**Product**
A four-rotor tail-sitter flying wing with live video. It stands upright, takes off and lands vertically, and cruises as a wing.

**Who needs it, and why**
A rental firm hires aircraft to survey and film crews. They need long flights from small clearings. Renters land hard, pack in a hurry and carry no tools.

**Flight**
- Payload: 350 g, usually an action camera, with a base of up to 60 x 25 mm
- Cruise: 0.8 hours on one charge, at 100 W
- Hover: at least 10 minutes with full payload
- Supply: 14.8 V, to suit the firm's chargers
- Live forward view with the payload fitted
- Mass ready to fly, without payload: 1,550 g

**Size and fit**
- Ready to fly: at most 1,350 mm wide and 550 mm tall, for the firm's van racks
- Taken apart, every piece goes into the firm's existing carrying case, 550 x 475 x 185 mm inside

**Hard use**
- The renter assembles it, and changes a broken wing, a propeller or the battery, without tools
- The workshop can replace a motor or a circuit board without cutting or gluing
- It survives a 3 g landing with full payload on only two of its feet
- It survives 3 g in flight, on wings and payload
- Dry weather, strong sun, dust and cut grass, 0 to 40 °C

**Business**
- 3,000 a year
- A mid-priced product: cost matters, but broken units cost the firm more than a slightly dearer part

**Maker**
- A moulder of plastics and foam, which buys in motors and cells
- The lightest foam it can mould weighs 150 g/l
- Assembly is by hand at benches

**Design reasoning**

**1. Work from the heaviest take-off**

The mass target plus payload is 1.9 kg. With 150 g/l foam I expect about 2.13 kg, so I size for that: 20.9 N.

- Hover: about 5.3 N from each of four slightly tilted rotors.
- Landing at 3 g on two feet: 3 x 20.9 / 2 = 31 N. I use 32 N per foot.
- Flight at 3 g: an outer wing has a quarter of the wing area, so it carries 16 N. The payload pulls with 10 N.

**2. Steer with the rotors alone**

Elevons would need a servo, horn and hinge on each trailing edge, where grass and renters reach them. The rotors must control the hover anyway, so they also control cruise.

Turning about the nose axis is the weak direction, because propeller drag gives only 0.09 N m per rotor in hover. I lean each motor 12.5°, equally toward the tip and toward the wing. That adds 5.3 N x sin 12.5° x 0.275 m = 0.32 N m in the same sense, for a 2.4% loss of lift.

**3. Divide the wing where the arms stand**

The span is about 1,190 mm. A single joint in the middle leaves halves of 594 mm, longer than the case, and cuts through the battery bay. Joints 235 mm each side of centre leave a body whose spar is 528 mm long, inside the 550 mm.

Four separate motor arms would need four joints, each putting its own landing moment into foam. I use one H-shaped arm per side, with two pylons, two motor pods and two legs. It sits between body and outer wing, so one joint serves both motors. The feet stand 470 x 325 mm apart. With a full payload the centre of mass is 258 mm up and near the chord plane, so the craft tips at about 32°.

**4. Let tubes carry and hooks only hold**

A 10 x 8 mm carbon tube crosses the body. An 8 x 6 mm tube is moulded into each outer wing. Both pass through the arm, 61 mm apart.

- A foot's 32 N at 163 mm twists the arm with 5.2 N m, or 85 N at each tube.
- The wing's 16 N acts 165 mm from the arm's centre. The 8 mm tube alone would see 2,640 N mm / 34.4 mm³ = 77 MPa, modest for carbon fibre.
- At the pylon's foot the landing stress is about 3 MPa: 4,100 N mm on some 1,450 mm³ of 1 mm shell.

Snap hooks draw arm and wing onto small pads. A pair should let go at about 16 N, to be tested. At full thrust the leaning motors pull an arm outward with 2 x 9.5 x 0.153 = 2.9 N. Phase plugs mate as the arm slides on. The plug halves in the arm float by 0.3 mm, so they carry no load.

**5. Make the foam hollow from its hidden side**

A 1 mm ASA skin weighs 1.07 kg/m². A 3.8 mm foam wall weighs 0.57 kg/m² and springs back from knocks, so the body is foam. Solid foam is too heavy: each outer wing would hold about 0.64 l, or 96 g.

The body is therefore an upper moulding and a belly panel, both cored from the faces that are glued together. The outer wings are cored from the root, with 3.2 to 3.5 mm walls and foam webs.

**6. Match motor and propeller to hover**

The motor is a 2212 outrunner of 980 rpm/V with a 229 mm propeller of 152 mm pitch. Hover at full payload needs 0.09 N m. The motor gives 0.116 N m lastingly at 12 A and 0.17 N m at 18 A, for about 9.5 N of thrust. There is no gearbox. Two 3 x 8 x 4 mm bearings carry each shaft.

Each propeller has an aluminium cap pressed into its hub, so the blades are the handle. Clockwise rotors have left-hand threads, the others right-hand, so drag tightens all four.

**7. Keep current short and air moving**

The pack is 14.8 V, 5.5 Ah. Hover takes about 22 A, within the battery plug's 30 A. The speed controller stands over three belly vents and should lose 3.5 W in hover. Bare, it would run 31 K above the bay's air. At 12 A in all four motors it would lose 3.5 x (12 / 9.3)² = 5.8 W and run 52 K above it. A finned aluminium heat sink, 20 x 22 x 25 mm, therefore hangs from it through the tray into the vents' air. Its 59 cm², at 8 W/m² K, raise the heat shed from 0.11 to about 0.15 W/K, for 23 K in hover and 39 K at 12 A. Air leaves through the radio cover's slots.

Twelve phase wires run inside the pylons and under the body's skin, over the spar. The camera's lead has a spare loop, so the cowl comes off.

**8. Balance with and without a payload**

The pack lies 2.5 mm behind the spar, about as far forward as it can go. Two 65 g weights sit under the payload strap when no camera does, and move behind the pack for a full payload. The outer wings have 2 mm of reflex to hold the nose up.

**How the pieces are made**

- Body, covers, nose pad and outer wings: moulded foam, with 1 to 2° of draft on most pockets. The wings are moulded round their tubes.
- Arm shells, sockets, root ribs, cowl and airspeed mast: injection-moulded ASA, which stands sunlight. Each arm parts on its centre plane.
- Motor mounts and propellers: injection-moulded PA6-GF30, for heat and stiffness.
- Screw anchors and cups: ABS. Board tray: PC-ABS. Feet: moulded EPDM.
- Caps: turned 6061-T6. Boards: FR4.
- Bought: motors, pack, tubes, radio, camera, sensors, heat sink, plugs, screws, magnets and weights.

**Assembly**

1. Solder the leads on the bench, once they are through mounts and sockets.
2. Glue anchors, spar and sockets into the upper body. Pass the harness plugs over the spar, then glue on the belly panel.
3. Glue the heat sink under the speed controller. Fit tray, boards, sensors, radio and covers. Thread the strap through the cowl before screwing it on.
4. Screw the motors to their mounts. Lay them with plugs and feet in one arm shell and close it with the other, using eight screws. Glue the root ribs to the outer wings, and press the caps into the propellers.
5. The user pushes on arms and wings, spins on propellers, and fits the battery under its magnetic cover.

Service: eight screws open an arm for both its motors. Four open the hatch over both boards.

**Check against the brief**

- Payload 350 g: met in hover, with 9.5 N available per rotor against 5.3 N. Its 60 x 25 mm base fits the pad, which is 63 mm wide at its narrow edge and 29 mm deep. Steering with it in cruise is still open, as explained below.
- Cruise 0.8 h at 100 W: missed in a real flight. The pack holds 81.4 Wh and cruise takes 80. Two minutes of hover use 11 Wh and leave 0.7 h. The 100 W itself is to be tested. The pack must grow to at least 91 Wh / 14.8 V = 6.15 Ah, plus a reserve. Its bay has no room for that and must widen, and the craft must be balanced anew: even before the reserve, the pack adds some 50 g and takes 1.5 mm of the 3 mm balance margin.
- Hover 10 minutes: met on the estimated current, 5.5 Ah / 22 A = 15 minutes.
- 14.8 V: met, by four cells in series, 4 x 3.7 V.
- Live view: to be tested. The lens leans 15.5° toward the belly, but the payload on its sloping pad leans 9° the same way, so a wide view takes in its side. A camera deeper than the pad overhangs the lens and shades more of the picture.
- Mass 1,550 g: missed, at about 1,780 g. Bought parts, without screws and magnets, are about 960 g of it; the rest is estimated. The dense foam and trim weights are the cause. Leaving out all 184 g of lead would not cure it, so I ask the buyer: is about 1,830 g acceptable with the larger pack, plus the weight of its reserve and the loading check?
- Size: met, about 1,190 mm wide and 480 mm tall. A payload up to 85 mm high stays within the 550 mm.
- Case: met for each piece; the largest is 528 x 419 x about 115 mm. Packing them all in together is to be tested.
- No tools for the renter: met by the layout; the hooks' release force is to be tested.
- Workshop repair: met for motors and boards, by screws and plugs. Spares come with their leads and plugs already soldered, the speed controller with its heat sink, and motors on their mounts.
- 3 g landing and flight: to be tested, with loads worked out anew for the larger pack. Even before its reserve, a foot takes 3 x 21.4 / 2 = 32 N, all that I sized for. If both feet of one arm take the landing, the main tube alone would see up to 64 N x 235 mm / 58 mm³ = 260 MPa. The foam stub shares that load, and its glued joints need proof.
- Climate: to be tested. At 12 A in all four motors on a 40 °C day, the bare speed controller would reach 92 °C and could overheat its socket and tray. The heat sink brings it to about 79 °C. Both figures leave out how far sun and radio warm the bay's air, which has to be measured before release. Dust and cut grass can enter the open motors and the 4.2 mm vents: these need a trial, and a screen if they clog. The larger pack must also allow for what it loses at 0 °C, and the foam needs a grade proved in strong sun.
- 3,000 a year: not shown. Moulding suits some 58 craft a week, but the hours of hand assembly have to be worked out.
- Cost: not costed. Parts, moulds and bench hours must be priced before release.

Two more weak spots remain. Without a payload the balance margin is only a few millimetres, so the weights must be in. Forgotten or left behind the pack, they can bring the craft down on someone, so load sensors that carry the whole cowl, where the strap's own pull cancels out, and switches in the rear pockets must block a wrongly loaded take-off; their limits are to be worked out. With 350 g the craft is nose-heavy, and the lower rotors must push about 1.6 N more than the upper. This stays open: of cruise's 3.3 N it leaves the upper pair only about 0.85 N. Steering and power in that state must be worked out, and the weights' place or the reflex changed if they fall short.

**It can still fall, or fly short**

The model below lacks the loading check and larger pack. Both hold up release: the check because the craft could come down on people, the pack because cruise falls short. Steering in cruise with 350 g holds it up too, until it is worked out.

design.py (build123d, millimetres) builds the pieces and their assembly, and ends with product, the parts list, where each made piece names the folder of its shop programs. Its other words: bodies: what moves as one, the first standing still; joins: how the copies of a body hold; joints: a tree, each at 0 in the pose drawn; cables: drawn only; order: each copy with the way it comes from, and how far; show: about six seconds of the product at work; in_place: wound, tied or threaded where it sits; yearly: how many are made in a year; spec: the ratings, loads, sizes and flows of such a product; drives: what moves each axis; tools: tool points with their payload; balances: it walks, flies, swims or balances. Part 1 of 3:

FILE: design.py
"""Four-rotor tail-sitter flying wing, standing on its legs: z to the nose, x along the span, +y toward the top skin."""

import math
from bisect import bisect
from functools import cache
from itertools import accumulate

from build123d import *


# ---------------------------------------------------------------- wing
ARM_X = 235  # centre plane of each arm, and the seam between body and outer wing
LEAD_Z, LEAD_SWEEP = 276, 11.3  # leading edge at the arm
TRAIL_Z, TRAIL_SWEEP = 100.7, 0.9  # trailing edge at the arm
TRAIL_LAND = 1.5  # half the thickness of the trailing edge
CURL_X, CURL_R, CURL_ANGLE = 556, 33, 83  # the tip curls up toward the top skin
WING_ROOT, WING_TIP = (17, 10.5), (8, 7.3)  # thickness above and below the chord, at x = 90 and at the curl
WING_ROOT_X = 90
# way along the curl, leading edge z, trailing edge z, thickness above, below
CURL_ROWS = [(0, 210.5, 95.7, 8, 7.3), (5, 207.5, 95.6, 7.6, 7), (10, 203.5, 95.4, 7.1, 6.6), (15, 199, 95.2, 6.6, 6.2), (20, 194, 95, 6.1, 5.8), (25, 188.5, 94.7, 5.6, 5.4), (30, 182.5, 94.4, 5.1, 5), (35, 176, 94, 4.7, 4.6),
             (40, 169, 93.6, 4.3, 4.2), (45, 161.5, 93.2, 3.9, 3.9), (50, 153.5, 92.8, 3.6, 3.6), (55, 145, 92.4, 3.3, 3.3), (60, 136.5, 92, 3, 3), (65, 127.5, 91.5, 2.7, 2.7), (70, 118, 91, 2.4, 2.4)]
WING_STATIONS = [*range(230, 531, 15), 541, 549]
REFLEX, REFLEX_XS = 2, (275, 335)  # the outer wing's camber line dips by this ahead of the trailing edge, which holds the nose up; where that fades in

# ---------------------------------------------------------------- body
# z, half width, height of the back, depth of the belly, how V-shaped the belly is
BODY_ROWS = [(61, 70, 0, 0, 1.1), (90, 80, 12, 8, 1.1), (130, 88, 24.5, 19, 1.1), (170, 92, 33, 29, 1.1), (230, 92, 41, 39.5, 1.1), (280, 87, 44, 45, 1.05), (315, 80.5, 43.5, 47.5, 0.95),
             (350, 74.5, 41.5, 48.5, 0.85), (390, 67, 36, 49, 0.72), (415, 60.5, 29.5, 49, 0.63), (435, 55, 23, 47, 0.6), (455, 42, 15, 36, 0.6), (470, 0, 0, 0, 0.6)]
BACK_SHAPE, BELLY_POWER = (2, 0.8), 2.5
BULGE_ROWS = [(61, 0), (72, 7), (90, 19), (124, 35), (160, 44), (190, 47), (205, 45.5), (222, 38), (240, 20), (260, 0)]  # z, depth of the bulge under the battery
BULGE_HALF = 66
TAIL_ROWS = [(0, 60.5), (12.5, 61.4), (25, 64.4), (37, 69.6), (50, 78), (62, 87), (74, 95.7), (87, 101.7), (100, 102.8)]  # x, z of the rounded tail
STRAKE_ROWS = [(0, 330), (74, 327), (80, 318), (83, 312), (88, 307), (95, 304.3), (105, 302)]  # x, z of the leading edge where it runs into the nose
BODY_STATIONS = [0, 7, 14, 21, 28, 35, 41, 46, 50.5, 54.5, 58, 61.5, 65, 68, 71, 74, 77, 80, 83, 86.5, 91, 97, 105, 116, 130, 148, 170, 193, 216, 240]
NOSE_Z, NOSE_RAKE = 429, 15.5  # the joint with the cowl: height at the chord, and its slope

# ---------------------------------------------------------------- cowl
COWL_WALL = 1.2
# z, half width, height of the back, depth of the belly
COWL_ROWS = [(410, 62, 31, 49.8), (422, 59, 27.5, 49), (434, 55.5, 23.5, 47), (440, 53.5, 22, 41), (446, 51, 20.8, 32), (452, 48.5, 19.5, 23.5), (458, 45, 18, 17), (464, 40, 16.3, 12.5), (469, 34, 14.5, 9),
             (473, 27.5, 12.5, 6), (476, 21, 10.5, 3.6), (478.5, 12.5, 7.5, 1.5), (479.6, 5, 4, 0.6)]

# ---------------------------------------------------------------- arms
SHELL = 1  # wall of the arm shells
POD_Y, POD_R, SEAT_Z = 154, 17, 230  # motor pod, and the height of the motor's seat
CANT = 12.5  # each motor leans by this, as much toward the tip as toward the wing
ROOT_Z0, ROOT_Z1, ROOT_R = 139, 252, 21  # the arm's root, a slot-shaped block through the wing
RIM_R = 30  # the rim round it
SOLE_Z = 2.5  # end of the leg, above the rubber foot
# z, inner y, outer y, half width, length of the inner and outer rounding
LEG_ROWS = [(SOLE_Z, 154.5, 171, 8.3, 5.5, 5.5), (50, 150, 171, 9.1, 6.5, 6), (100, 145.3, 171, 9.8, 7.5, 6.5), (150, 140.6, 171, 10.4, 8.5, 7), (168, 139, 171, 10.7, 9, 7.5), (177, 138, 171, 13.6, 12.5, 12),
            (188, 137, 171, POD_R, 16.5, 16.5), (240, 137, 171, POD_R, 16.5, 16.5)]
# height above the skin, trailing z, leading z, half width, length of the rear and front rounding
FLARE_ROWS = [(-2, ROOT_Z0, ROOT_Z1, ROOT_R, 21, 21), (0.8, 140, 251, 20.2, 21, 21), (3, 146, 245, 16, 22, 21), (6.5, 153, 236.5, 12, 24, 21), (12, 159, 229.5, 9.4, 26, 20.5),
              (20, 162, 226.5, 8.6, 28, 20), (32, 162.5, 225, 8.5, 29, 20)]
# y, and the same sizes
PYLON_ROWS = [(120, 162, 216, 8, 26, 18), (131, 160.5, 214.5, 8, 23, 17), (139, 155.5, 213.5, 8, 20, 16), (148, 147, 213, 8, 18, 16)]
HEEL_ROWS = [(102, 0), (120, 0.1), (128, 0.5), (139, 1.7), (148, 1.7)]  # y, and the walls by which the room draws back from the trailing edge, where that flares into the leg

# ---------------------------------------------------------------- propellers
PROP_R, PROP_PITCH = 114.5, 152  # 9 x 6 inch
HUB_R, HUB_H = 7.6, 10
# radius, leading edge, trailing edge, thickness, height of the blade's axis
BLADE_ROWS = [(5, 4.6, -4.6, 3.8, 5), (12, 5, -5.5, 3.6, 4.9), (19, 6.5, -7.5, 3.1, 4.4), (28, 9, -10.5, 2.7, 3.7), (38, 10.5, -12.5, 2.4, 3.6), (52, 10.2, -12.5, 2.1, 3.6), (68, 9, -11, 1.8, 3.6), (84, 7.3, -8.8, 1.5, 3.6),
              (100, 5.2, -6.2, 1.25, 3.6), (110, 3.7, -4.4, 1.1, 3.6), (PROP_R, 2, -3.2, 1.05, 3.6)]
BLADE_EDGE, BLADE_SLOPE = 0.85, 0.54  # thickness of a blade's edges, and its steepest rise near the hub
COLLAR_D, COLLAR_H = 8, 3.5  # the bell's round collar, which centres the hub
CAP_D, CAP_H, CAP_THREAD, CAP_TAP_DEPTH, CAP_DRILL_DEPTH = 12, 13, 6, 10.2, 12  # M6, right- and left-hand
SHANK_D, SHANK_H, SHANK_PRESS = 8.5, 5.5, 0.06  # the cap's knurled shank is pressed into the hub: the blades are its handle, and their drag draws it tight
CAP_TIP_R, CAP_FLANK_R, CAP_CHAMFER, CAP_PITCH = 3, 14, 0.3, 1
PROP_ANGLES = {(1, -1): 4, (-1, -1): 3, (1, 1): 30, (-1, 1): 21}

# ---------------------------------------------------------------- motors: 2212 outrunner, holes 16 and 19 apart
MOTOR_D, MOTOR_H, MOTOR_BASE_H, MOTOR_HOLES = 27.9, 23, 3.5, [(8, 0), (-8, 0), (0, 9.5), (0, -9.5)]
STATOR_D, STATOR_H, STATOR_Z, STATOR_TEETH, MAGNET_POLES = 22, 12, 6, 12, 14
TUBE_D, SHAFT_D, STUD_H = 10, 3, 13
BEARING_D, BEARING_H, BEARING_ZS = 8, 4, (1.6, 14)  # 693ZZ
LEAD_HOLE_R, LEAD_HOLE_D = 9.6, 4.8  # ways for leads and air between the screws
MOUNT_D, MOUNT_PLATE, MOUNT_WALL = 28, 2.5, 1.4
MOUNT_FLANGE_D, MOUNT_FLANGE_H, MOUNT_Z, MOUNT_KEY = 31.2, 1.8, 221.7, 2
MOUNT_DRAFT, MOUNT_GRIP = 0.6, 0.08  # the pod's bore has the mount's draft, and is so much smaller
CLAMP_GAP, CLAMP_Y, CLAMP_Z = 0.3, 115, 200  # beyond this y and z the shells stay apart, so that the pod's two screws draw them onto the mount

# ---------------------------------------------------------------- inside the arms
POD_SCREW_Z = 218
ARM_SCREWS = [(face * y, z) for face in (1, -1) for y, z in ((POD_Y + 10, POD_SCREW_Z), (POD_Y - 10, POD_SCREW_Z), (163, 17))] + [(1.5, 243), (0.8, 146)]
PILOT_DEPTHS = {POD_SCREW_Z: 11.5, 17: 7, 243: 15, 146: 13}  # by the screw's z: each boss is cored down to the wall
BOSS_D, WELL_BOSS_D, WELL_D, WELL_FLOOR = 4.8, 6.7, 4.7, 1.5  # for 2.2 tapping screws
PILOT_D, CLEAR_D = 1.7, 2.4
RIB, PYLON_RIB_YS, LEG_RIB_ZS = 0.9, (45, 80, 115), (60, 105, 150)
WIRE_GAP = (180, 206)  # the pylon ribs are open here
PEGS = [(face * y, z) for face in (1, -1) for y, z in ((97, 174), (159, 82))]  # locate the shells on each other
PEG_D, PEG_H = 1.8, 2.5
BREATHER, BREATHER_D = (123, 190), 3.5  # y, z of the hole in the upper pylon's inboard face
FOOT_Y, FOOT_D, FOOT_NECK_D, FOOT_HEAD_D = 162.7, 11, 6, 9  # neck and head

# ---------------------------------------------------------------- the joint between body, arm and wing
MAIN_SPAR, WING_SPAR = (2, 219, 10), (0.5, 158, 8)  # y, z, diameter of the carbon tubes
SPAR_PAST = 29  # each tube passes through the arm's root into the rim beyond
WING_SPAR_END, SPAR_SLOT_XS, SPAR_SLOT = 538, (385, 530), (3, 9)  # the slots are left by the steel that holds the tube in the mould
SPAR_PLAY, SPAR_GLUE = 0.2, 0.1  # a bore over its tube, where it slides and where it is glued
SEAM, WEB = 0.25, 1.4  # gap at the seams; the rims' wall
FLANGE_SUNK, FLANGE_PROUD = 0.5, 0.85  # a rim's flanges lie so far under and over the wing's skin
RIM_RIB, SPAR_BOSS = 1.2, {-1: 13.8, 1: 12.6}  # ribs tie the main spar's boss to the flanges; in the socket, which takes the arm's twist, it is thicker and joins the plugs' block
HOOK_ZS, HOOK_Y, HOOK_W, HOOK_T, HOOK_BARB = (170.5, 232.5), 1.5, 7, 2.3, 0.8  # snap hooks, strained by 1% as they go in
CATCH_X, HOOK_TIP_X, HOOK_WAY, HOOK_BACK = 6, 1.5, 4.2, 50  # the barbs' backs slope, so that a pair lets go at about 16 N
HOOK_DRAW, SEAT_ZS = 0.35, (176.8, 209.5)  # the barbs are drawn so far into their catches, and pull the arm onto two pads
PLUG_ZS, PLUG_Y, PLUG_W, PLUG_T, PLUG_PITCH = {1: 200, -1: 186}, 2, 12, 5.4, 3.5  # MR30 phase plugs of the upper and lower motor
PLUG_MALE, PLUG_FEMALE, PLUG_NOSE, PLUG_SHROUD = 9, 7.5, 5, 0.7
PLUG_FLOAT, PLUG_LIP, PLUG_STOP = 0.3, 0.9, 1.2  # the arm's plugs float on every side, between a lip and a rib, so that only the tubes carry the arm

# ---------------------------------------------------------------- bays and covers: corners (x, z, radius) of the +x half
FOAM_DRAFT, COVER_GAP = 2, 0.3
BELLY_Y = -3  # glue face of the belly panel
BELLY_EDGE = [(31, 124, 5), (58, 153, 5), (215, 153, 2), (215, 242, 2), (82, 268.5, 3), (80, 306, 4), (95, 321, 2), (95, 450, 2)]
HATCH_Y, HATCH_EDGE, HATCH_SCREWS = 16, [(54, 228, 11), (38, 381, 11)], [(44, 238), (29, 371)]
HATCH_ROOF_Y = 29  # the pad for the satellite receiver
AVIONICS_BAY = [(36, 232, 3), (36, 246, 1.5), (42, 246, 2), (42, 279, 2), (35.5, 279, 1.5), (35, 300, 20), (31, 359, 3), (21, 361, 2), (21, 376.5, 2)]
LID_Y, LID_EDGE, LID_MAGNETS = 11, [(61, 130, 18), (61, 213, 18)], [(47.5, 139.5), (54, 199)]
LID_SCOOP, LID_SCOOP_Y = [(10, 124, 5), (10, 134, 2)], 8  # lets a fingertip under the cover's rear edge
BATTERY, BATTERY_Z, BATTERY_Y = (88, 46, 52), 185.5, -26  # size, centre, underside: 81 Wh at 390 Wh/l, as far forward as the spar allows
BATTERY_BAY = [(45.3, 158.2, 3), (45.3, 212.2, 3)]
SPAR_WINDOW, SPAR_WINDOW_Y = [(42, 205, 1), (42, 219, 1)], 6  # the spar itself is the pack's front stop
POWER_WAY, POWER_WAY_Y = [(9.5, 210, 1), (9.5, 236, 1)], 25.5  # over the spar, and wide enough for the XT60
XT60_Z, XT60_PITCH, XT60_SIZE, XT60_MALE, XT60_FEMALE = 145, 7.2, (16, 8.2), 15.5, 8.5  # the mated pair lies across the ledge behind the pack
PHASE_BEND, PHASE_BEND_Y = [(30, 247, 2), (65, 247, 8), (65, 203, 6), (79.5, 203, 2), (79.5, 278, 14), (30, 278, 2)], 12.6  # over the spar, and high enough for an MR30 plug to pass
PLENUM, PLENUM_Y = [(17.5, 217, 3), (17.5, 279, 3)], -35.5  # above the vents
VENTS, VENT_W = [(0, 237, 260), (14.3, 241, 255.5), (-14.3, 241, 255.5)], 4.2  # x, from z, to z
RADIO_Y, RADIO_EDGE, RADIO_SCREWS = -37, [(29.5, 284, 9), (29.5, 361.5, 9)], [(22, 292), (22, 353.5)]
RADIO_SLOT_X, RADIO_SLOT_Z, RADIO_NOTCH_R = 17.7, (306.5, 338.5), 8.5
RADIO_BAY, RADIO_BAY_Y = [(14.5, 287.5, 2), (14.5, 299.5, 2), (25.5, 299.5, 2), (25.5, 346, 2), (14.5, 346, 2), (14.5, 358, 2)], -8
FLOOR_HOLE = [(13, 347.5, 3), (13, 357.5, 3)]  # for leads, and the air that rises from the vents to the radio cover's slots
FRONT_Y, FRONT_EDGE, FRONT_SCREWS = -38, [(29, 371, 8), (29, 440, 2)], [(20.5, 380), (22, 408.5)]
FRONT_BAY, FRONT_BAY_Y = [(12, 377, 4), (12, 440, 2)], -9
CAMERA_LEAD_Y, CAMERA_LEAD_D = -20, 6
CAMERA_GROOVE, CAMERA_GROOVE_Y = [(3, 400, 2), (3, 440, 2)], -46  # for the camera's lead, in the front cover
MAST_HOLE = [(4, 394, 4), (4, 409, 4)]
BUMP_HALF, BUMP_Y, BUMP_DEPTH, BUMP_END_Z = 18, -43, 12, 384  # the swelling that runs from the cowl into the front cover
DIMPLE, DIMPLE_Y, DIMPLE_D = (-37, 285), -35.5, 4.5  # a hole beside the radio cover, on one side only
FOAM_WALL = 3.8  # the thick foam is cored out from its hidden side to this wall, against the weight of the shop's grade
BELLY_CORES = [[(49.5, 158.5, 3), (66, 158.5, 3), (75, 179, 3), (208.5, 179, 3), (208.5, 209.5, 3), (76, 209.5, 3), (76, 228.5, 3), (208.5, 228.5, 3), (208.5, 238.5, 3), (77.5, 265, 3), (69.5, 300, 20), (61.5, 360, 20), (52.5, 410, 3), (18, 410, 3),
                (18, 385, 3), (33, 385, 3), (36, 310, 3), (38.5, 300, 3), (38.5, 280, 3), (21.5, 280, 3), (21.5, 217, 3), (49.5, 217, 3)],
               [(10.5, 162, 3), (42, 162, 3), (42, 208.5, 3), (10.5, 208.5, 3)], [(2, 128.5, 3), (29, 128.5, 3), (49, 150, 2), (49, 154, 2), (2, 154, 3)]]
BACK_CORES = [[(40, 283, 3), (75, 283, 3), (65, 350, 20), (50, 423, 3), (11, 423, 3), (11, 382.5, 3), (37, 382.5, 3)],
              [(55, 228.5, 3), (208.5, 228.5, 3), (208.5, 238.5, 3), (77.5, 265, 3), (75, 275, 3), (55, 275, 3)], [(50, 158, 3), (208.5, 158, 3), (208.5, 175, 3), (50, 175, 3)],
              [(50, 179, 3), (208.5, 179, 3), (208.5, 209.5, 3), (50, 209.5, 3)]]  # the last is the phase wires' way
# The fingers of the slide that cores an outer wing, each as rows of x, rear z, front z. Foam webs stay between them
WING_CORES = [[(258, 165.2, 207), (330, 165.9, 206.3), (430, 166.8, 205.4), (535, 167.8, 204.4)], [(258, 210.5, 260), (330, 211.2, 248.5), (410, 212, 232.5), (470, 212.6, 220.5)], [(258, 132, 150.8), (350, 134, 149.9)]]
WING_WALL, WING_ROOT_WALL, SLIDE_DRAFT = 3.2, 3.5, 0.55
# The slide that cores the tail is drawn forward through the belly's seat. z, inner and outer x, and y of its roof, side and floor
TAIL_CORE = [(80, 14, 22, -3.9, -5.4, -7.4), (92, 25, 38, -3.8, -8.5, -14.3), (108, 27, 45, -3.6, -13, -22.5), (124, 27.3, 46, -3.4, -17.5, -29.5), (160, 27.7, 46.4, -3, -17.9, -29.9)]
LID_CORE = [(40.5, 134, 3), (40.5, 147, 2), (56.5, 147, 3), (56.5, 191, 3), (47, 191, 2), (47, 220, 2)]  # one arch over pack, leads and plug
RADIO_CORE = [(12, 289, 2), (12, 301.5, 2), (24.5, 301.5, 2), (24.5, 344, 2), (12, 344, 2), (12, 356.5, 2)]  # it gives the air room over the radio's fins
HATCH_CORE, GPS_PAD = [(35, 234, 3), (35, 247, 3), (46, 247, 3), (34, 362, 3), (20, 362, 3), (20, 375, 3)], [(13, 332, 3), (13, 358, 3)]
ANCHOR_D, ANCHOR_H, CUP_H, CUP_FLOOR = 6.5, 8, 4, 1.2
FIN_SPAN, FIN_T, FIN_SINK = 13, 1, 1  # an anchor's four barbed fins cut into the foam, which closes over them
COWL_SCREWS = [(20, -24), (33, -12.5), (-33, -12.5), (-20, -24)]  # on the joint's plane
COWL_SPIGOT = (-33, -14, 5)  # from y, to y and depth of two ribs that enter the front bay
# corners (x, y, radius) of the cowl's pocket and of the foam pad in it
POCKET_EDGE = [(19, -43.6, 10), (32, -37.5, 3), (43, -8, 3)]
PAD_EDGE = [(31.7, -37.4, 3), (43, -8, 3)]
BAND_Z, PAD_Z, PAD_SLOPE = 434, 453.5, 9  # top of the cowl's band and of the pad
PAD_SQUEEZE = 0.4  # the pad is so much larger than its pocket on each side
STRAP_W, STRAP_T, STRAP_Y, STRAP_PLAY = 16, 1.2, -23.4, 0.3  # the payload's strap, which loops under the cowl's floor
TRIM, TRIM_R, TRIM_Z = (16, 26, 14), 3, 434.5  # two trim weights lie under the strap when no camera does
TRIM_PARK, TRIM_PARK_Y = (28, 145), 0.5  # x, z and floor of the pockets behind the pack that take them under a heavy payload
CAMERA, CAMERA_LENS, CAMERA_Y = (12, 12, 8), (8, 8), -45.8  # the live-view camera stands in the cowl's bump
MAST_Y, MAST_Z, MAST_LEAN = 30.6, 405, 14.5  # airspeed mast
MAST_FOOT, MAST_H, HOSE_D = (9.5, 17, 2), 30, 4
HOSE_WAY, HOSE_WAY_Y = [(5, 370, 2), (5, 409, 4)], 17

# ---------------------------------------------------------------- electronics
BOARD_T, BOARD_R, BOARD_Y, BOARD_HOLE_X = 1.6, 3, 4.5, 15.25  # 30.5 mm flight-stack pattern
ESC, ESC_Z, ESC_HOLE_Z, ESC_HOLE_D = (64, 57), 262.5, 15.25, 3.2
ESC_PHASE, ESC_POWER = (29.1, 8.7), (6, -25.5)  # the four motors' plugs, and where the battery's leads are soldered
ESC_PHASE_HOLE_D, ESC_POWER_HOLE_D = 1.9, 3
HEAT_SINK, SINK_PLATE, SINK_FINS = (20, 22, 25), 2, (5, 1)  # it hangs from the speed controller through the tray, into the vents' air; its plate; number and thickness of its fins
FC, FC_Z, FC_HOLE_Z, FC_HOLE_D = (38, 50), 321, 21, 4.2
ESC_PORT = (0, 23)  # sockets, on their boards
FC_PORTS = {"motors": (0, -21), "radio": (-5, 21), "airspeed": (6.5, 21), "satellites": (-9, 13.5), "receiver": (2.5, 13.5), "overlay": (12, 13.5)}
GROMMET_D, GROMMET_LIP = 6.4, 1.2
TRAY_T, TRAY_RAIL, TRAY_TIE, TRAY_HALF, POST_D, POST_PILOT_D = 1.5, 6, 3, 23, 6, 2.3
RADIO, RADIO_Z = (42, 15, 44), 321.5
GPS, GPS_Z = (25, 8, 25), 345
BALLAST, BALLAST_Z = (12.6, 12, 13), 369
AIRSPEED_AT, ANTENNA_D, ANTENNA_L = (-27, 322), 5, 40
ANTENNA_FLAT_AT, ANTENNA_UPRIGHT_AT = (27, 294), (-31.5, 295)


def tan(degrees):
    return math.tan(math.radians(degrees))


def along(rows, t):
    """The sizes at t, on smooth curves through the rows that never overshoot them."""
    t = min(max(t, rows[0][0]), rows[-1][0])
    k = max(i for i in range(len(rows) - 1) if rows[i][0] <= t)
    h = rows[k + 1][0] - rows[k][0]
    s, sizes = (t - rows[k][0]) / h, []
    for c in range(1, len(rows[0])):
        before, here, after = ((rows[i + 1][c] - rows[i][c]) / (rows[i + 1][0] - rows[i][0]) for i in (max(k - 1, 0), k, min(k + 1, len(rows) - 2)))
        p, q = (2 * a * here / (a + here) if a * here > 0 else 0 for a in (before, after))
        sizes.append((1 + 2 * s) * (1 - s) ** 2 * rows[k][c] + s * (1 - s) ** 2 * h * p + s * s * (3 - 2 * s) * rows[k + 1][c] + s * s * (s - 1) * h * q)
    return sizes


def steps(first, last, count):
    return [first + (last - first) * k / count for k in range(count + 1)]


def spline(points):
    return Edge.make_spline([Vector(p) for p in points], parameters=[float(k) for k in range(len(points))])


def closed(points, *corners):
    """A smooth curve through the points, shut by straight lines over the corners."""
    ends = [points[-1], *corners, points[0]]
    return Wire([spline(points), *(Edge.make_line(a, b) for a, b in zip(ends, ends[1:]))])


def crown(u, power, fullness):
    return (1 - abs(u) ** power) ** fullness if abs(u) < 1 else 0


def naca(c):
    """Thickness of a NACA four-digit aerofoil at the share c of its chord; 1 at its thickest."""
    return max(2.969 * math.sqrt(c) - 1.26 * c - 3.516 * c**2 + 2.843 * c**3 - 1.036 * c**4, 0) if 0 < c < 1 else 0


def lead(x):
    return along(STRAKE_ROWS, abs(x))[0] if abs(x) < STRAKE_ROWS[-1][0] else LEAD_Z - (abs(x) - ARM_X) * tan(LEAD_SWEEP)


def trail(x):
    return along(TAIL_ROWS, abs(x))[0] if abs(x) < TAIL_ROWS[-1][0] else TRAIL_Z - (abs(x) - ARM_X) * tan(TRAIL_SWEEP)


def aerofoil(c, above, below, reflex):
    aft = min(max(c, 0), 1)
    dip = reflex * 15 * aft**5 * (1 - aft)
    return [(t - 0.3 * TRAIL_LAND) * naca(c) + TRAIL_LAND * aft + way * dip for t, way in ((above, -1), (below, 1))]


def wing_sizes(x):
    """Thickness above and below the chord, and reflex."""
    share = max(abs(x) - WING_ROOT_X, -30) / (CURL_X - WING_ROOT_X)
    fade = min(max(abs(x) - REFLEX_XS[0], 0) / (REFLEX_XS[1] - REFLEX_XS[0]), 1)
    return *(a + (b - a) * share for a, b in zip(WING_ROOT, WING_TIP)), REFLEX * fade**2 * (3 - 2 * fade)


def wing_skin(x, z):
    """How far the wing's skin lies above and below its chord."""
    return aerofoil((lead(x) - z) / (lead(x) - trail(x)), *wing_sizes(x))


def body_skin(x, z):
    """The same for the centre body, where back, belly and battery bulge blend into the wing."""
    station = z - (trail(x) - TAIL_ROWS[0][1]) * max(1 - (z - trail(x)) / 110, 0) ** 2
    half, back, belly, vee = along(BODY_ROWS, station)
    u = x / max(half, 0.01)
    above, below = wing_skin(x, z)
    bulge = along(BULGE_ROWS, station)[0] * crown(x / BULGE_HALF, 4.5, 1.6)
    below = (below**4 + (belly * crown(u, BELLY_POWER, vee)) ** 4) ** (1 / 4)
    return (above**4 + (back * crown(u, *BACK_SHAPE)) ** 4) ** (1 / 4), (below**12 + bulge**12) ** (1 / 12)


def nose_edge(x):
    """The z at which the outline passes x."""
    low, high = lead(x), BODY_ROWS[-1][0]
    for _ in range(30):
        middle = (low + high) / 2
        low, high = (middle, high) if along(BODY_ROWS, middle)[0] > abs(x) else (low, middle)
    return low


def round_the_nose(stations):
    """Points from the trailing edge over the top to the leading edge and back, from rows (z, above, below)."""
    return [(above, z) for z, above, _ in stations[:-1]] + [(0, stations[-1][0])] + [(-below, z) for z, _, below in stations[-2::-1]]


def chord_shares(count):
    return [math.sin(math.radians(a)) for a in steps(0, 90, count)]


@cache
def body_loft():
    sections = []
    for x in [-x for x in BODY_STATIONS[:0:-1]] + BODY_STATIONS:
        heights = [trail(x) + (lead(x) - trail(x)) * g + (nose_edge(x) - lead(x)) * g**6 for g in chord_shares(34)]
        sections.append(closed([(x, y, z) for y, z in round_the_nose([(z, *body_skin(x, z)) for z in heights])]))
    return Solid.make_loft(sections)


@cache
def lining_loft(way):
    """What lies within the foam's wall of the back (1) or of the belly (-1)."""
    ball = [(r * math.cos(a), r * math.sin(a), math.sqrt(FOAM_WALL**2 - r * r)) for r in (share * FOAM_WALL for share in (0, 0.3, 0.6, 0.85)) for a in (math.radians(45 * k) for k in range(8))]
    sections, rear = [], BELLY_EDGE[0][1]
    for x in [-x for x in BODY_STATIONS[:0:-1]] + BODY_STATIONS:
        points = [(x, way * min(body_skin(x + dx, z + dz)[way < 0] - dy for dx, dz, dy in ball), z) for z in steps(rear, NOSE_Z, 24)]
        sections.append(closed(points, (x, -15 * way, NOSE_Z), (x, -15 * way, rear)))
    return Solid.make_loft(sections)


def curl(way):
    """Place and slope of the wing's chord, so far past the start of the curl."""
    turn = min(max(way, 0) / CURL_R, math.radians(CURL_ANGLE))
    straight = way - turn * CURL_R
    return CURL_X + CURL_R * math.sin(turn) + straight * math.cos(turn), CURL_R * (1 - math.cos(turn)) + straight * math.sin(turn), turn


def wing_section(way, front, rear, *sizes):
    x, y, turn = curl(way)
    points = round_the_nose([(rear + (front - rear) * g, *aerofoil(1 - g, *sizes)) for g in chord_shares(16)])
    return closed([(x - t * math.sin(turn), y + t * math.cos(turn), z) for t, z in points])


@cache
def wing_loft():
    """The outer wing on the +x side."""
    rows = [(x - CURL_X, lead(x), trail(x), *wing_sizes(x)) for x in WING_STATIONS]
    rows += [(*row, REFLEX * (1 - row[0] / CURL_ROWS[-1][0]) ** 2) for row in CURL_ROWS]
    return Solid.make_loft([wing_section(*row) for row in rows])


def nose_plane(lift=0.0):
    return Plane(origin=(0, 0, NOSE_Z + lift), x_dir=(1, 0, 0), z_dir=(0, -tan(NOSE_RAKE), 1))


@cache
def cowl_loft(wall=0.0):
    """The cowl's outside or, with a wall, the room in it."""
    sections, first, last = [], COWL_ROWS[0][0] - wall, COWL_ROWS[-2 if wall else -1][0] - wall
    for turn in steps(0, 80, 24):
        z = first + (last - first) * math.sin(math.radians(turn)) / math.sin(math.radians(80))
        half, back, belly = (size - wall for size in along(COWL_ROWS, z + 0.8 * wall))
        shift = min(belly - 3, 0)
        across = [math.sin(math.radians(a)) for a in steps(-90, 90, 14)]
        upper = [(half * u, (back + shift) * crown(u, *BACK_SHAPE) - shift, z) for u in across]
        lower = [(-half * u, (shift - belly) * crown(u, BELLY_POWER, BODY_ROWS[-1][-1]) - shift, z) for u in across]
        ring = upper[7:] + lower[1:-1] + upper[:7]
        sections.append(Wire([Edge.make_spline([Vector(p) for p in ring], periodic=True, parameters=[float(k) for k in range(len(ring) + 1)])]))
    return Solid.make_loft(sections)


def half_oval(low, high, half, a, b, count):
    """Points (along, across) of half a section from low to high, with elliptic ends a and b long that lean in for draft. They stand closer where it turns."""
    ends = [(0.97 * (1 - math.cos(t)) + 0.03 * math.sin(t), math.sin(t)) for t in (math.radians(d) for d in steps(0, 90, 45))]
    fine = [Vector(low + a * u, half * v) for u, v in ends] + [Vector(high - b * u, half * v) for u, v in ends[::-1]]
    run = [0, *accumulate((q - p).length + 0.15 for p, q in zip(fine, fine[1:]))]
    spots = [(min(bisect(run, s), len(run) - 1) - 1, s) for s in steps(0, run[-1], count)]
    return [tuple(fine[i] + (fine[i + 1] - fine[i]) * ((s - run[i]) / (run[i + 1] - run[i])))[:2] for i, s in spots]


def half_section(points, room):
    """The points, shut along the parting plane x = 0; a room reaches 1 past it."""
    return closed(points, *([(-1, *points[-1][1:]), (-1, *points[0][1:])] if room else []))


@cache
def leg_loft(wall=0.0):
    """Half of a pod with its leg, on the +y side."""
    sections = []
    for z in steps(SOLE_Z + wall, 150, 14) + steps(158, 194, 9) + steps(200, 240 + wall, 6):
        low, high, half, a, b = along(LEG_ROWS, z)
        sections.append(half_section([(x, y, z) for y, x in half_oval(low + wall, high - wall, half - wall, a - wall, b - wall, 18)], wall))
    return Solid.make_loft(sections)


@cache
def strut_loft(wall=0.0):
    """Half of the arm's root with both pylons. The flare at the root follows the wing's skin."""
    sections, thickest = [], wing_skin(ARM_X, LEAD_Z - 0.3 * (LEAD_Z - TRAIL_Z))
    for side, way in ((1, -1), (0, 1)):
        skin = thickest[side]
        rows = [(skin + row[0], *row[1:]) for row in FLARE_ROWS] + PYLON_ROWS
        stations = [1.2, 3.5] + [skin + h for h in (-3.8, -2.2, -1, -0.1, 0.8, 1.9, 3.2, 5, 7.5, 11, 16, 23, 33)] + [62, 82, 102, 118, 128, 135, 141, PYLON_ROWS[-1][0]]
        for y in stations[::way]:
            low, high, half, a, b = along(rows, y)
            follow = min(y / skin, max(1 - (y - skin) / 30, 0))
            drop = 0.85 * wall * min(y / skin, 1)
            heel = wall * along(HEEL_ROWS, y)[0]
            points = half_oval(low + wall + heel, high - wall, half - wall, a - wall, b - wall, 28)
            sections.append(half_section([(x, way * (y - drop - follow * (skin - wing_skin(ARM_X, z)[side])), z) for z, x in points], wall))
    return Solid.make_loft(sections)


def blade_line(radius, count=8):
    """Points (y, z, thickness) along the camber line of a blade that turns anticlockwise."""
    front, rear, thick, axis = along(BLADE_ROWS, radius)
    rise = min(PROP_PITCH / (2 * math.pi * radius), BLADE_SLOPE) * min(radius / 25, 1) ** 0.5
    shares = [0.3 * s + 0.7 * s * s for s in steps(0, 1, count)]
    return [(y := front + (rear - front) * c, axis + rise * y + 0.16 * (front - rear) * c * (1 - c) * min(radius / 30, 1), BLADE_EDGE + (thick - BLADE_EDGE) * naca(c)) for c in shares]


@cache
def blade_loft():
    sections = []
    for radius in steps(BLADE_ROWS[0][0], PROP_R, 31):
        upper, lower = ([(radius, y, z + way * thick / 2) for y, z, thick in blade_line(radius)] for way in (1, -1))
        sections.append(Wire([spline(upper), Edge.make_line(upper[-1], lower[-1]), spline(lower[::-1]), Edge.make_line(lower[0], upper[0])]))
    return Solid.make_loft(sections)


def block(x0, x1, y0, y1, z0, z1):
    return Solid.make_box(abs(x1 - x0), abs(y1 - y0), abs(z1 - z0), Plane((min(x0, x1), min(y0, y1), min(z0, z1))))


def rod(start, end, d, draft=0):
    """A round bar of diameter d at its start; with draft it widens toward its end."""
    way = Vector(end) - Vector(start)
    plane = Plane(origin=start, z_dir=way)
    return Solid.make_cone(d / 2, d / 2 + way.length * tan(draft), way.length, plane) if draft else Solid.make_cylinder(d / 2, way.length, plane)


def both(half):
    """The whole of a symmetric outline or pattern."""
    return half + [(-corner[0], *corner[1:]) for corner in half[::-1]]


def flipped(corners, side):
    return corners if side > 0 else [(-x, z, r) for x, z, r in corners[::-1]]


def slot(x, z0, z1, width):
    return [(x + width / 2, z0, width / 2), (x + width / 2, z1, width / 2), (x - width / 2, z1, width / 2), (x - width / 2, z0, width / 2)]


def outline(corners, level, grow, axis):
    """The rounded polygon through anticlockwise corners (u, v, radius), across the axis at that level."""
    place = {"x": lambda p: (level, p.X, p.Y), "y": lambda p: (p.X, level, p.Y), "z": lambda p: (p.X, p.Y, level)}[axis]
    arcs = []
    for before, here, after in zip(corners[-1:] + corners, corners, corners[1:] + corners[:1]):
        corner = Vector(*here[:2])
        a, b = (corner - Vector(*before[:2])).normalized(), (Vector(*after[:2]) - corner).normalized()
        turn = math.copysign(1, a.cross(b).Z)
        out_a, out_b = Vector(a.Y, -a.X), Vector(b.Y, -b.X)
        mitre, radius = (out_a + out_b) / (1 + out_a.dot(out_b)), max(here[2] + turn * grow, 0.2)
        centre = corner + mitre * (grow - turn * radius)
        arcs.append([place(centre + way * (turn * radius)) for way in (out_a, mitre.normalized(), out_b)])
    edges = []
    for arc, following in zip(arcs, arcs[1:] + arcs[:1]):
        edges.append(Edge.make_three_point_arc(*arc))
        if math.dist(arc[-1], following[0]) > 1e-5:
            edges.append(Edge.make_line(arc[-1], following[0]))
    return Wire(edges)


def prism(corners, floor, mouth, grow=0.0, draft=FOAM_DRAFT, axis="y"):
    """A pocket or pad that widens by its draft from floor to mouth."""
    if not draft:
        return Solid.extrude(Face(outline(corners, floor, grow, axis)), [(mouth - floor) * (axis == name) for name in "xyz"])
    return Solid.make_loft([outline(corners, floor, grow, axis), outline(corners, mouth, grow + abs(mouth - floor) * tan(draft), axis)], ruled=True)


def opening(corners, waist=0.0, reach=(-16, 20), grow=0.0, draft=1):
    """A way right through a moulding, narrowest at the parting."""
    return Solid.make_loft([outline(corners, y, grow + abs(y - waist) * tan(draft), "y") for y in (reach[0], waist, reach[1])], ruled=True)


def above(plane, size=150):
    return Solid.make_box(2 * size, 2 * size, size, plane.shift_origin(plane.from_local_coords((-size, -size, 0))))


def other_hand(piece, plane=Plane.YZ):
    with BuildPart() as mirrored:
        add(piece)
        mirror(about=plane, mode=Mode.REPLACE)
    return mirrored.part


# ---------------------------------------------------------------- foam body


def root_edge(radius, x=0.0):
    return slot(x, ROOT_Z0 + ROOT_R - radius, ROOT_Z1 - ROOT_R + radius, 2 * radius)


def skin_band(x, skin):
    """A section of the wing over the length of the rim; skin(z) gives its thickness above and below."""
    heights = steps(ROOT_Z0 - 13, ROOT_Z1 + 11, 14)
    upper, lower = [(x, skin(z)[0], z) for z in heights], [(x, -skin(z)[1], z) for z in heights[::-1]]
    return Wire([spline(upper), Edge.make_line(upper[-1], lower[0]), spline(lower), Edge.make_line(lower[-1], upper[0])])


@cache
def tongue(way, grow=0.0):
    """The foam that stands between a rim's flanges; way is -1 toward the body, 1 toward the tip. It is drafted for the rim's core."""
    def skin(x, z):
        station = ARM_X + (x if way < 0 else RIM_R * crown(max(z - ROOT_Z1 + ROOT_R, 0) / (RIM_R + 4), 2, 0.5))
        return [t - FLANGE_SUNK + grow - (RIM_R - way * x) * tan(0.7) for t in wing_skin(station, z)]
    return Solid.make_loft([skin_band(x, lambda z: skin(x, z)) for x in (-2 * way, (RIM_R + 2) * way)], ruled=True)


def rim_seat(way):
    """What is taken from the foam for a rim, about the arm's centre plane."""
    seam = sorted((way * SEAM, -way * 40))
    cuts = [opening([(seam[0], 60, 1), (seam[1], 60, 1), (seam[1], 320, 1), (seam[0], 320, 1)], draft=0.7),
            opening(root_edge(ROOT_R + SEAM + WEB + 0.05)),
            prism(root_edge(RIM_R + 0.1), -20, 20, draft=0) - tongue(way, -0.05)]
    inner, outer = sorted((way * (ROOT_R - 3), way * (RIM_R + 0.6)))
    for z0, z1 in ((WING_SPAR[1] - 7.8, WING_SPAR[1] + 7.8), (PLUG_ZS[-1] - 8 if way < 0 else MAIN_SPAR[1] - 7.5, MAIN_SPAR[1] + 7.5)):
        cuts.append(opening([(inner, z0, 0.4), (outer, z0, 0.4), (outer, z1, 0.4), (inner, z1, 0.4)]))
    return [Pos(ARM_X, 0, 0) * cut for cut in cuts]


def belly_seat(grow=0.0):
    rims = [prism(root_edge(RIM_R + 0.1, side * ARM_X), -70, 5, draft=0) for side in (1, -1)]
    return prism(both(BELLY_EDGE), BELLY_Y, -62, grow, 1).cut(*rims)


def cover_seat(half, ledge, grow=0.0):
    return prism(both(half), ledge, math.copysign(62, ledge), grow, 1.5)


def anchor_holes(screws, ledge):
    return [rod((x, ledge - math.copysign(ANCHOR_H, ledge), z), (x, ledge + math.copysign(1, ledge), z), ANCHOR_D + 0.08 - 2 * ANCHOR_H * tan(1), 1) for x, z in both(screws)]


def cup_holes(screws, ledge):
    return [rod((x, ledge - math.copysign(0.5, ledge), z), (x, ledge + math.copysign(25, ledge), z), ANCHOR_D + 0.06, 1) for x, z in both(screws)]


def magnet_holes(way):
    return [rod((x, LID_Y + 3 * way, z), (x, LID_Y - 0.5 * way, z), 6.1) for x, z in both(LID_MAGNETS)]


def spar_groove():
    y, z, d = MAIN_SPAR
    r, foot = d / 2 + 0.05, BELLY_Y - 10
    with BuildSketch(Plane.YZ.offset(-ARM_X)) as groove:
        with BuildLine():
            ThreePointArc((y, z - r), (y + r, z), (y, z + r))
            Polyline((y, z + r), (foot, z + r + (y - foot) * tan(1)), (foot, z - r - (y - foot) * tan(1)), (y, z - r))
        make_face()
    return Solid.extrude(groove.sketch.face(), (2 * ARM_X, 0, 0))


def mast_plane():
    return Plane(origin=(0, MAST_Y, MAST_Z), x_dir=(-1, 0, 0), z_dir=(0, 1, tan(MAST_LEAN)))


def ellipse(a, b, z, y=0.0):
    """Half-axes a along x and b along y, which is the longer."""
    return Wire([Edge.make_ellipse(b, a, Plane((0, y, z), x_dir=(0, 1, 0), z_dir=(0, 0, 1)))])


def bays():
    return [opening(both(AVIONICS_BAY), reach=(BELLY_Y - 1, HATCH_Y + 1), draft=FOAM_DRAFT), opening(both(BATTERY_BAY), reach=(BELLY_Y - 1, LID_Y + 1), grow=0.35)]


def power_way():
    return prism(both(POWER_WAY), POWER_WAY_Y, BELLY_Y - 1, 0, 1)


def parking_pockets():
    (x, z), (width, length, _) = TRIM_PARK, TRIM
    return [prism(box_corners(side * x, z, length, width, 1), TRIM_PARK_Y, LID_Y + 1, -0.4, 1) for side in (1, -1)]


def wire_ways():
    ways = [prism(flipped(PHASE_BEND, side), PHASE_BEND_Y, BELLY_Y - 9) for side in (1, -1)]
    return ways + [prism(both(HOSE_WAY), HOSE_WAY_Y, BELLY_Y - 1), prism(both(SPAR_WINDOW), SPAR_WINDOW_Y, BELLY_Y - 1)]


def cores(outlines, mouth, far, *keep):
    """Pockets on both sides, from the mouth to the lining, clear of what must stay solid."""
    pockets = [prism(corners, far, mouth, -abs(far - mouth) * tan(1), 1) & lining_loft(1 if far > 0 else -1) for corners in outlines]
    pockets = [pocket.cut(*keep) for pocket in pockets] if keep else pockets
    return pockets + [pocket.mirror(Plane.YZ) for pocket in pockets]


def tail_core():
    return Solid.make_loft([outline(both([(inner, floor, 3), (outer, side, 0.7), (outer, roof, 0.7)]), z, 0, "z") for z, inner, outer, roof, side, floor in TAIL_CORE], ruled=True)


def back_hollows():
    ledges = [prism(both(edge), ledge - FOAM_WALL - sunk, 62, FOAM_WALL, 1.5) for edge, ledge, sunk in ((HATCH_EDGE, HATCH_Y, 0), (LID_EDGE, LID_Y, 3))]
    return cores(BACK_CORES, BELLY_Y - 1, 50, *ledges)


def make_upper_body():
    a, b, t = MAST_FOOT
    mast_seat = mast_plane().location * Solid.make_loft([ellipse(a + 0.1, b + 0.1, 0), ellipse(a + 2, b + 2, 6)], ruled=True)
    rims, groove = rim_seat(-1), spar_groove()
    hollows = back_hollows()
    with BuildPart() as body:
        add(body_loft())
        split(bisect_by=nose_plane(), keep=Keep.BOTTOM)
        add(belly_seat(), mode=Mode.SUBTRACT)
        for cut in rims:
            add([cut, cut.mirror(Plane.YZ)], mode=Mode.SUBTRACT)
        add([cover_seat(HATCH_EDGE, HATCH_Y), cover_seat(LID_EDGE, LID_Y), mast_seat], mode=Mode.SUBTRACT)
        add(cover_seat(LID_SCOOP, LID_SCOOP_Y), mode=Mode.SUBTRACT)
        add(bays(), mode=Mode.SUBTRACT)
        add([groove, *wire_ways()], mode=Mode.SUBTRACT)
        add([power_way(), tail_core(), *parking_pockets()], mode=Mode.SUBTRACT)
        add(hollows, mode=Mode.SUBTRACT)
        add([*anchor_holes(HATCH_SCREWS, HATCH_Y), *magnet_holes(-1), prism(both(MAST_HOLE), HOSE_WAY_Y - 0.5, MAST_Y + 8, -0.2, 1)], mode=Mode.SUBTRACT)
    return body.part


def vent_slots():
    return [prism(slot(x, z0, z1, VENT_W), PLENUM_Y + 0.5, -50, -0.1, 1) for x, z0, z1 in VENTS]


def nose_holes():
    """Drilled in the belly panel's nose end: (place, direction, diameter, depth)."""
    plane = nose_plane()
    holes = [(plane.from_local_coords((x, y, 0)), -plane.z_dir, ANCHOR_D + 0.1, ANCHOR_H) for x, y in COWL_SCREWS]
    return holes + [(Vector(0, CAMERA_LEAD_Y, FRONT_BAY[0][1] + 2), Vector(0, 0, -1), CAMERA_LEAD_D, 26)]


def belly_moulding():
    top = BELLY_Y + 1
    x, z = DIMPLE
    hollows = cores(BELLY_CORES, top, -55, cover_seat(FRONT_EDGE, FRONT_Y + ANCHOR_H + FOAM_WALL, FOAM_WALL), rod((-x, DIMPLE_Y + FOAM_WALL, z), (-x, -55, z), DIMPLE_D + 2 * FOAM_WALL, FOAM_DRAFT))
    with BuildPart() as belly:
        add(body_loft())
        add(belly_seat(-0.1), mode=Mode.INTERSECT)
        split(bisect_by=nose_plane(), keep=Keep.BOTTOM)
        add([cover_seat(RADIO_EDGE, RADIO_Y), cover_seat(FRONT_EDGE, FRONT_Y)], mode=Mode.SUBTRACT)
        add([prism(both(RADIO_BAY), RADIO_BAY_Y, RADIO_Y - 1), prism(both(FRONT_BAY), FRONT_BAY_Y, FRONT_Y - 1), prism(both(FLOOR_HOLE), RADIO_BAY_Y - 0.5, top, -0.4)], mode=Mode.SUBTRACT)
        add([prism(both(BATTERY_BAY), BATTERY_Y - 1, top, 0, 1), prism(both(PLENUM), PLENUM_Y, top, -0.5, 1)], mode=Mode.SUBTRACT)
        add(hollows, mode=Mode.SUBTRACT)
        add(vent_slots() + anchor_holes(RADIO_SCREWS, RADIO_Y) + anchor_holes(FRONT_SCREWS, FRONT_Y), mode=Mode.SUBTRACT)
        add(rod((x, DIMPLE_Y, z), (x, -50, z), DIMPLE_D, FOAM_DRAFT), mode=Mode.SUBTRACT)
        x, z = ANTENNA_UPRIGHT_AT
        add(rod((x, -30, z), (x, top, z), ANTENNA_D + 0.1, 0.6), mode=Mode.SUBTRACT)  # for the upright antenna
    return belly.part


def make_belly_panel():
    with BuildPart() as belly:
        add(belly_moulding())
        add([rod(at - way, at + way * depth, d) for at, way, d, depth in nose_holes()], mode=Mode.SUBTRACT)
    return belly.part


def make_avionics_hatch():
    hollow = (prism(both(HATCH_CORE), 50, HATCH_Y - 1, -0.6, 1) & lining_loft(1)) - prism(both(GPS_PAD), HATCH_ROOF_Y, 50)
    with BuildPart() as hatch:
        add(body_loft())
        add(cover_seat(HATCH_EDGE, HATCH_Y, -COVER_GAP), mode=Mode.INTERSECT)
        add([hollow, power_way(), *cup_holes(HATCH_SCREWS, HATCH_Y)], mode=Mode.SUBTRACT)
    return hatch.part


def make_battery_cover():
    hollow = prism(both(LID_CORE), 50, LID_Y - 1, -0.7, 1) & lining_loft(1)
    with BuildPart() as cover:
        add(body_loft())
        add(cover_seat(LID_EDGE, LID_Y, -COVER_GAP), mode=Mode.INTERSECT)
        add([hollow, *magnet_holes(1)], mode=Mode.SUBTRACT)
    return cover.part


def radio_slots():
    return [prism(slot(side * RADIO_SLOT_X, *RADIO_SLOT_Z, VENT_W), RADIO_Y + 0.5, -55, -0.1, 1) for side in (1, -1)]


def radio_hollow():
    return prism(both(RADIO_CORE), -50, RADIO_Y + 1, -0.3, 1) & lining_loft(-1)

def make_radio_cover():
    with BuildPart() as cover:
        add(body_loft())
        add(cover_seat(RADIO_EDGE, RADIO_Y, -COVER_GAP), mode=Mode.INTERSECT)
        for x, z in both(RADIO_SCREWS):
            x, z = x + math.copysign(3.2, x), z + math.copysign(3.2, z - RADIO_Z)
            add(rod((x, RADIO_Y - CUP_H, z), (x, -55, z), 2 * RADIO_NOTCH_R, FOAM_DRAFT), mode=Mode.SUBTRACT)
        add([radio_hollow(), *radio_slots(), *cup_holes(RADIO_SCREWS, RADIO_Y)], mode=Mode.SUBTRACT)
    return cover.part


def bump_section(z, size, inset=0.0):
    plane = Plane((0, BUMP_Y, z), x_dir=(1, 0, 0), z_dir=(0, 0, 1))
    return Wire([Edge.make_ellipse(BUMP_HALF * (0.6 + 0.4 * size) - inset, 4 + (BUMP_DEPTH - 4) * size - inset, plane)])


def camera_groove():
    return prism(both(CAMERA_GROOVE), CAMERA_GROOVE_Y, FRONT_Y + 1)


def make_front_cover():
    swelling = [(z, math.sin(math.pi / 2 * min((z - BUMP_END_Z) / 30, 1)) ** 2) for z in steps(BUMP_END_Z, 420, 24)]
    with BuildPart() as cover:
        add(body_loft())
        add(block(-40, 40, -60, -25, 360, 430), mode=Mode.INTERSECT)
        add(Solid.make_loft([bump_section(z, size) for z, size in swelling]))
        add(cover_seat(FRONT_EDGE, FRONT_Y, -COVER_GAP), mode=Mode.INTERSECT)
        split(bisect_by=nose_plane(-0.1), keep=Keep.BOTTOM)
        add([*cup_holes(FRONT_SCREWS, FRONT_Y), camera_groove()], mode=Mode.SUBTRACT)
    return cover.part


WING_ORIGIN = Vector(ARM_X, *WING_SPAR[:2])  # on the tube, toward which the foam shrinks


def wing_tube():
    y, z, d = WING_SPAR
    return rod((ARM_X - SPAR_PAST, y, z), (WING_SPAR_END, y, z), d)


def wing_finger(rows):
    """It leaves a full wall under the root rib's flanges, and narrows by its draft or as the wing does."""
    root, sections = rows[0][0], []

    def room(x, z, side):
        return min(wing_skin(x, z)[side] - WING_WALL, wing_skin(root, z)[side] - WING_ROOT_WALL - (x - root) * tan(SLIDE_DRAFT))
    for x, rear, front in [(ARM_X - 35, rows[0][1] - 0.6, rows[0][2] + 0.6), *rows]:
        upper, lower = ([(x, way * room(x, z, way < 0), z) for z in steps(rear, front, 8)] for way in (1, -1))
        sections.append(Wire([spline(upper), Edge.make_line(upper[-1], lower[-1]), spline(lower[::-1]), Edge.make_line(lower[0], upper[0])]))
    return Solid.make_loft(sections, ruled=True)


@cache
def make_left_wing():
    rims = rim_seat(1)
    y, z, d = WING_SPAR
    w, h = (size / 2 for size in SPAR_SLOT)
    with BuildPart() as wing, Locations(-WING_ORIGIN):
        add(wing_loft())
        for cut in rims:
            add(cut, mode=Mode.SUBTRACT)
        add([wing_tube(), *map(wing_finger, WING_CORES)], mode=Mode.SUBTRACT)
        add([prism([(x - w, z - h, 0.5), (x + w, z - h, 0.5), (x + w, z + h, 0.5), (x - w, z + h, 0.5)], y - 2, -12, -0.1) for x in SPAR_SLOT_XS], mode=Mode.SUBTRACT)
    return wing.part


def make_right_wing():
    return other_hand(make_left_wing())


# ---------------------------------------------------------------- nose


def pocket(corners, grow, draft=1):
    return prism(both(corners), NOSE_Z - 25, COWL_ROWS[-1][0] + 5, grow, draft, "z")


def bump_loft(inset):
    """The bump's outside or, with an inset, its hollow, which is open to the top."""
    return Solid.make_loft([bump_section(400, 1, inset + (0.9 if inset else -0.3)), bump_section(BAND_Z + 1, 1, inset + (0.2 if inset else 0.45))], ruled=True)


CAMERA_PLACE = nose_plane(COWL_WALL).location * Pos(0, CAMERA_Y, 0)


def strap_slots():
    runs = [STRAP_Y + way * (TRIM[1] + STRAP_T) / 2 for way in (1, -1)]
    return [prism(box_corners(0, y, STRAP_W, STRAP_T, 0.2), NOSE_Z - 20, NOSE_Z + 2, STRAP_PLAY, 0, "z") for y in runs]


def make_nose_cowl():
    (x, y, r), back = POCKET_EDGE[1], POCKET_EDGE[2]
    tub = prism(both([(x - 7, y - 19, 1), back]), NOSE_Z - 25, COWL_ROWS[-1][0] + 5, COWL_WALL + 0.1, 1, "z")
    window = pocket([(x - 11, y - 29.5, 1), back], 0.3) & block(-80, 80, -80, 0, BAND_Z, 500)
    floor = above(nose_plane(COWL_WALL))
    with BuildPart() as cowl:
        add(cowl_loft())
        add(bump_loft(0))
        add(cowl_loft(COWL_WALL) - tub, mode=Mode.SUBTRACT)
        split(bisect_by=nose_plane(), keep=Keep.TOP)
        add(window, mode=Mode.SUBTRACT)
        add((pocket(POCKET_EDGE, 0) + bump_loft(COWL_WALL)) & floor, mode=Mode.SUBTRACT)
        front, rear, depth = COWL_SPIGOT
        for side in (1, -1):
            rib = prism(box_corners(side * (FRONT_BAY[0][0] - COWL_WALL / 2), (front + rear) / 2, COWL_WALL, rear - front), NOSE_Z - 20, NOSE_Z, -0.15, 0.6, "z")
            add((rib & above(nose_plane(-depth))) - above(nose_plane(COWL_WALL / 2)))
        places = [(nose_plane().from_local_coords((x, y, 0.7)), CLEAR_D + 0.4) for x, y in COWL_SCREWS] + [(CAMERA_PLACE.position, CAMERA_LEAD_D - 1)]
        add([rod(p - (0, 0, 3), p + (0, 0, 3), d) for p, d in places], mode=Mode.SUBTRACT)
        add(strap_slots(), mode=Mode.SUBTRACT)
    return cowl.part


def pad_top():
    return Plane((0, PAD_EDGE[0][1], PAD_Z), x_dir=(1, 0, 0), z_dir=(0, -tan(PAD_SLOPE), 1))


def pad_slot():
    """Right through the pad, but for the seat of the trim weights; it grips their sides."""
    slot = prism(box_corners(0, STRAP_Y, STRAP_W, 60), NOSE_Z - 15, PAD_Z + 10, -0.4, 0.6, "z")
    return slot - prism(box_corners(0, STRAP_Y, 40, TRIM[1] - 0.2), TRIM_Z, NOSE_Z - 20, -0.2, 0.6, "z")


def make_nose_pad():
    with BuildPart() as pad:
        add(pocket(PAD_EDGE, PAD_SQUEEZE))
        split(bisect_by=nose_plane(COWL_WALL), keep=Keep.TOP)
        split(bisect_by=pad_top(), keep=Keep.BOTTOM)
        fillet(pad.faces().sort_by(Axis.Z)[-1].edges(), 2.5)
        add(pad_slot(), mode=Mode.SUBTRACT)
        places = [nose_plane().from_local_coords((x, y, COWL_WALL)) for x, y in COWL_SCREWS]
        add([rod(p + (0, 0, 3.5), p - (0, 0, 3), 6, FOAM_DRAFT) for p in places], mode=Mode.SUBTRACT)  # over the screw heads
    return pad.part


def mast_moulding():
    a, b, t = MAST_FOOT
    rows = [(a, b, 0, 0), (a - 0.2, b - 0.2, t - 0.6, 0), (a - 2.5, b - 4, t + 0.4, 0), (4.6, 7.5, t + 1.6, 0), (3.7, 6, t + 5, 0), (2.5, 3.4, MAST_H - 2, 2), (1.7, 2.5, MAST_H - 0.5, 2.1), (0.7, 1.2, MAST_H, 2.1)]
    with BuildPart() as mast:
        add(Solid.make_loft([ellipse(*row) for row in rows], ruled=True))
        add(rod((0, 0, 8), (0, 0, -1), HOSE_D - 0.2, 1), mode=Mode.SUBTRACT)  # grips the hose
        add(Solid.make_loft([ellipse(1.4, 1.8, 7.5), ellipse(0.9, 1, MAST_H - 2.5, 0.5)], ruled=True), mode=Mode.SUBTRACT)  # air duct
    return mast.part


MAST_INLET = ((0, 6, MAST_H - 4), (0, -1, 0), 1.5, 5.4)  # place, direction, diameter, depth


def make_airspeed_mast():
    at, way, d, depth = MAST_INLET
    with BuildPart() as mast:
        add(mast_moulding())
        add(rod(at, Vector(at) + Vector(way) * depth, d), mode=Mode.SUBTRACT)
    return mast.part


# ---------------------------------------------------------------- rims, about the arm's centre plane


def box_corners(y, z, width, height, radius=0.4):
    return [(y + a * width / 2, z + b * height / 2, radius) for a, b in ((-1, -1), (1, -1), (1, 1), (-1, 1))]


def hook(z, way):
    """The blank of a snap hook, whose barb points to +z."""
    face, peak = z + HOOK_WAY / 2 - 0.1, HOOK_BARB + 0.1
    rows = [(ROOT_R + 1, peak + 0.3, -HOOK_T - 0.75), (CATCH_X + HOOK_DRAW - 1.3, peak, -HOOK_T + 0.06), (HOOK_TIP_X, -0.4, -HOOK_T + 0.3)]
    widths = [HOOK_W / 2 - (ROOT_R + 1 - x) * tan(1) for x, *_ in rows]
    return Solid.make_loft([Wire.make_polygon([(way * x, HOOK_Y + a * w, face + h) for a, h in ((-1, back), (1, back), (1, top), (-1, top))]) for (x, top, back), w in zip(rows, widths)], ruled=True)


def hook_window(z, way):
    """The way for the steel that forms a hook's face and its barb's back, which slopes so that a firm pull frees it."""
    face = z + HOOK_WAY / 2 - 0.1
    rows = ((CATCH_X + HOOK_DRAW - (HOOK_BARB + 0.4) / tan(HOOK_BACK), HOOK_BARB + 0.4, 2.1, 0.1), (CATCH_X + HOOK_DRAW, 0, 2.12, 0.12), (ROOT_R + 4, -0.38, 2.5, 0.5))
    return Solid.make_loft([Wire.make_polygon([(way * x, HOOK_Y + a * (HOOK_W / 2 + more), face + h) for a, h in ((-1, low), (1, low), (1, high), (-1, high))]) for x, low, high, more in rows], ruled=True)


def rim_spars(way):
    """(y, z, diameter) of a rim's bores: its own tube is glued in, the other slides in."""
    return [(y, z, d + (SPAR_GLUE if own == way else SPAR_PLAY)) for own, (y, z, d) in ((-1, MAIN_SPAR), (1, WING_SPAR))]


def plug_window(z, inner, outer, grow, draft):
    """A little wider than a plug's nose, and narrower than its body."""
    return prism(box_corners(PLUG_Y, z, PLUG_T - 2 * PLUG_SHROUD, PLUG_W - 2 * PLUG_SHROUD, 0.6), inner, outer, grow, draft, "x")


def rim_bores(way, grow=0.0):
    """The holes that a rim's cavity forms: for both tubes and, in a socket, for the phase plugs with a shoulder behind each."""
    front, end = way * (ROOT_R - 3), way * (RIM_R - (0.4 if grow else 0))
    bores = [rod((end, y, z), (front, y, z), d + grow, 1) for y, z, d in rim_spars(way)]
    shoulder = end if grow else way * (ROOT_R + SEAM + PLUG_FEMALE)
    for z in PLUG_ZS.values() if way < 0 else ():
        bores += [prism(box_corners(PLUG_Y, z, PLUG_T, PLUG_W, 1), shoulder, front, 0.02 + grow / 2, 0.8, "x"), plug_window(z, end, front, 0, 0.8)]
    return bores
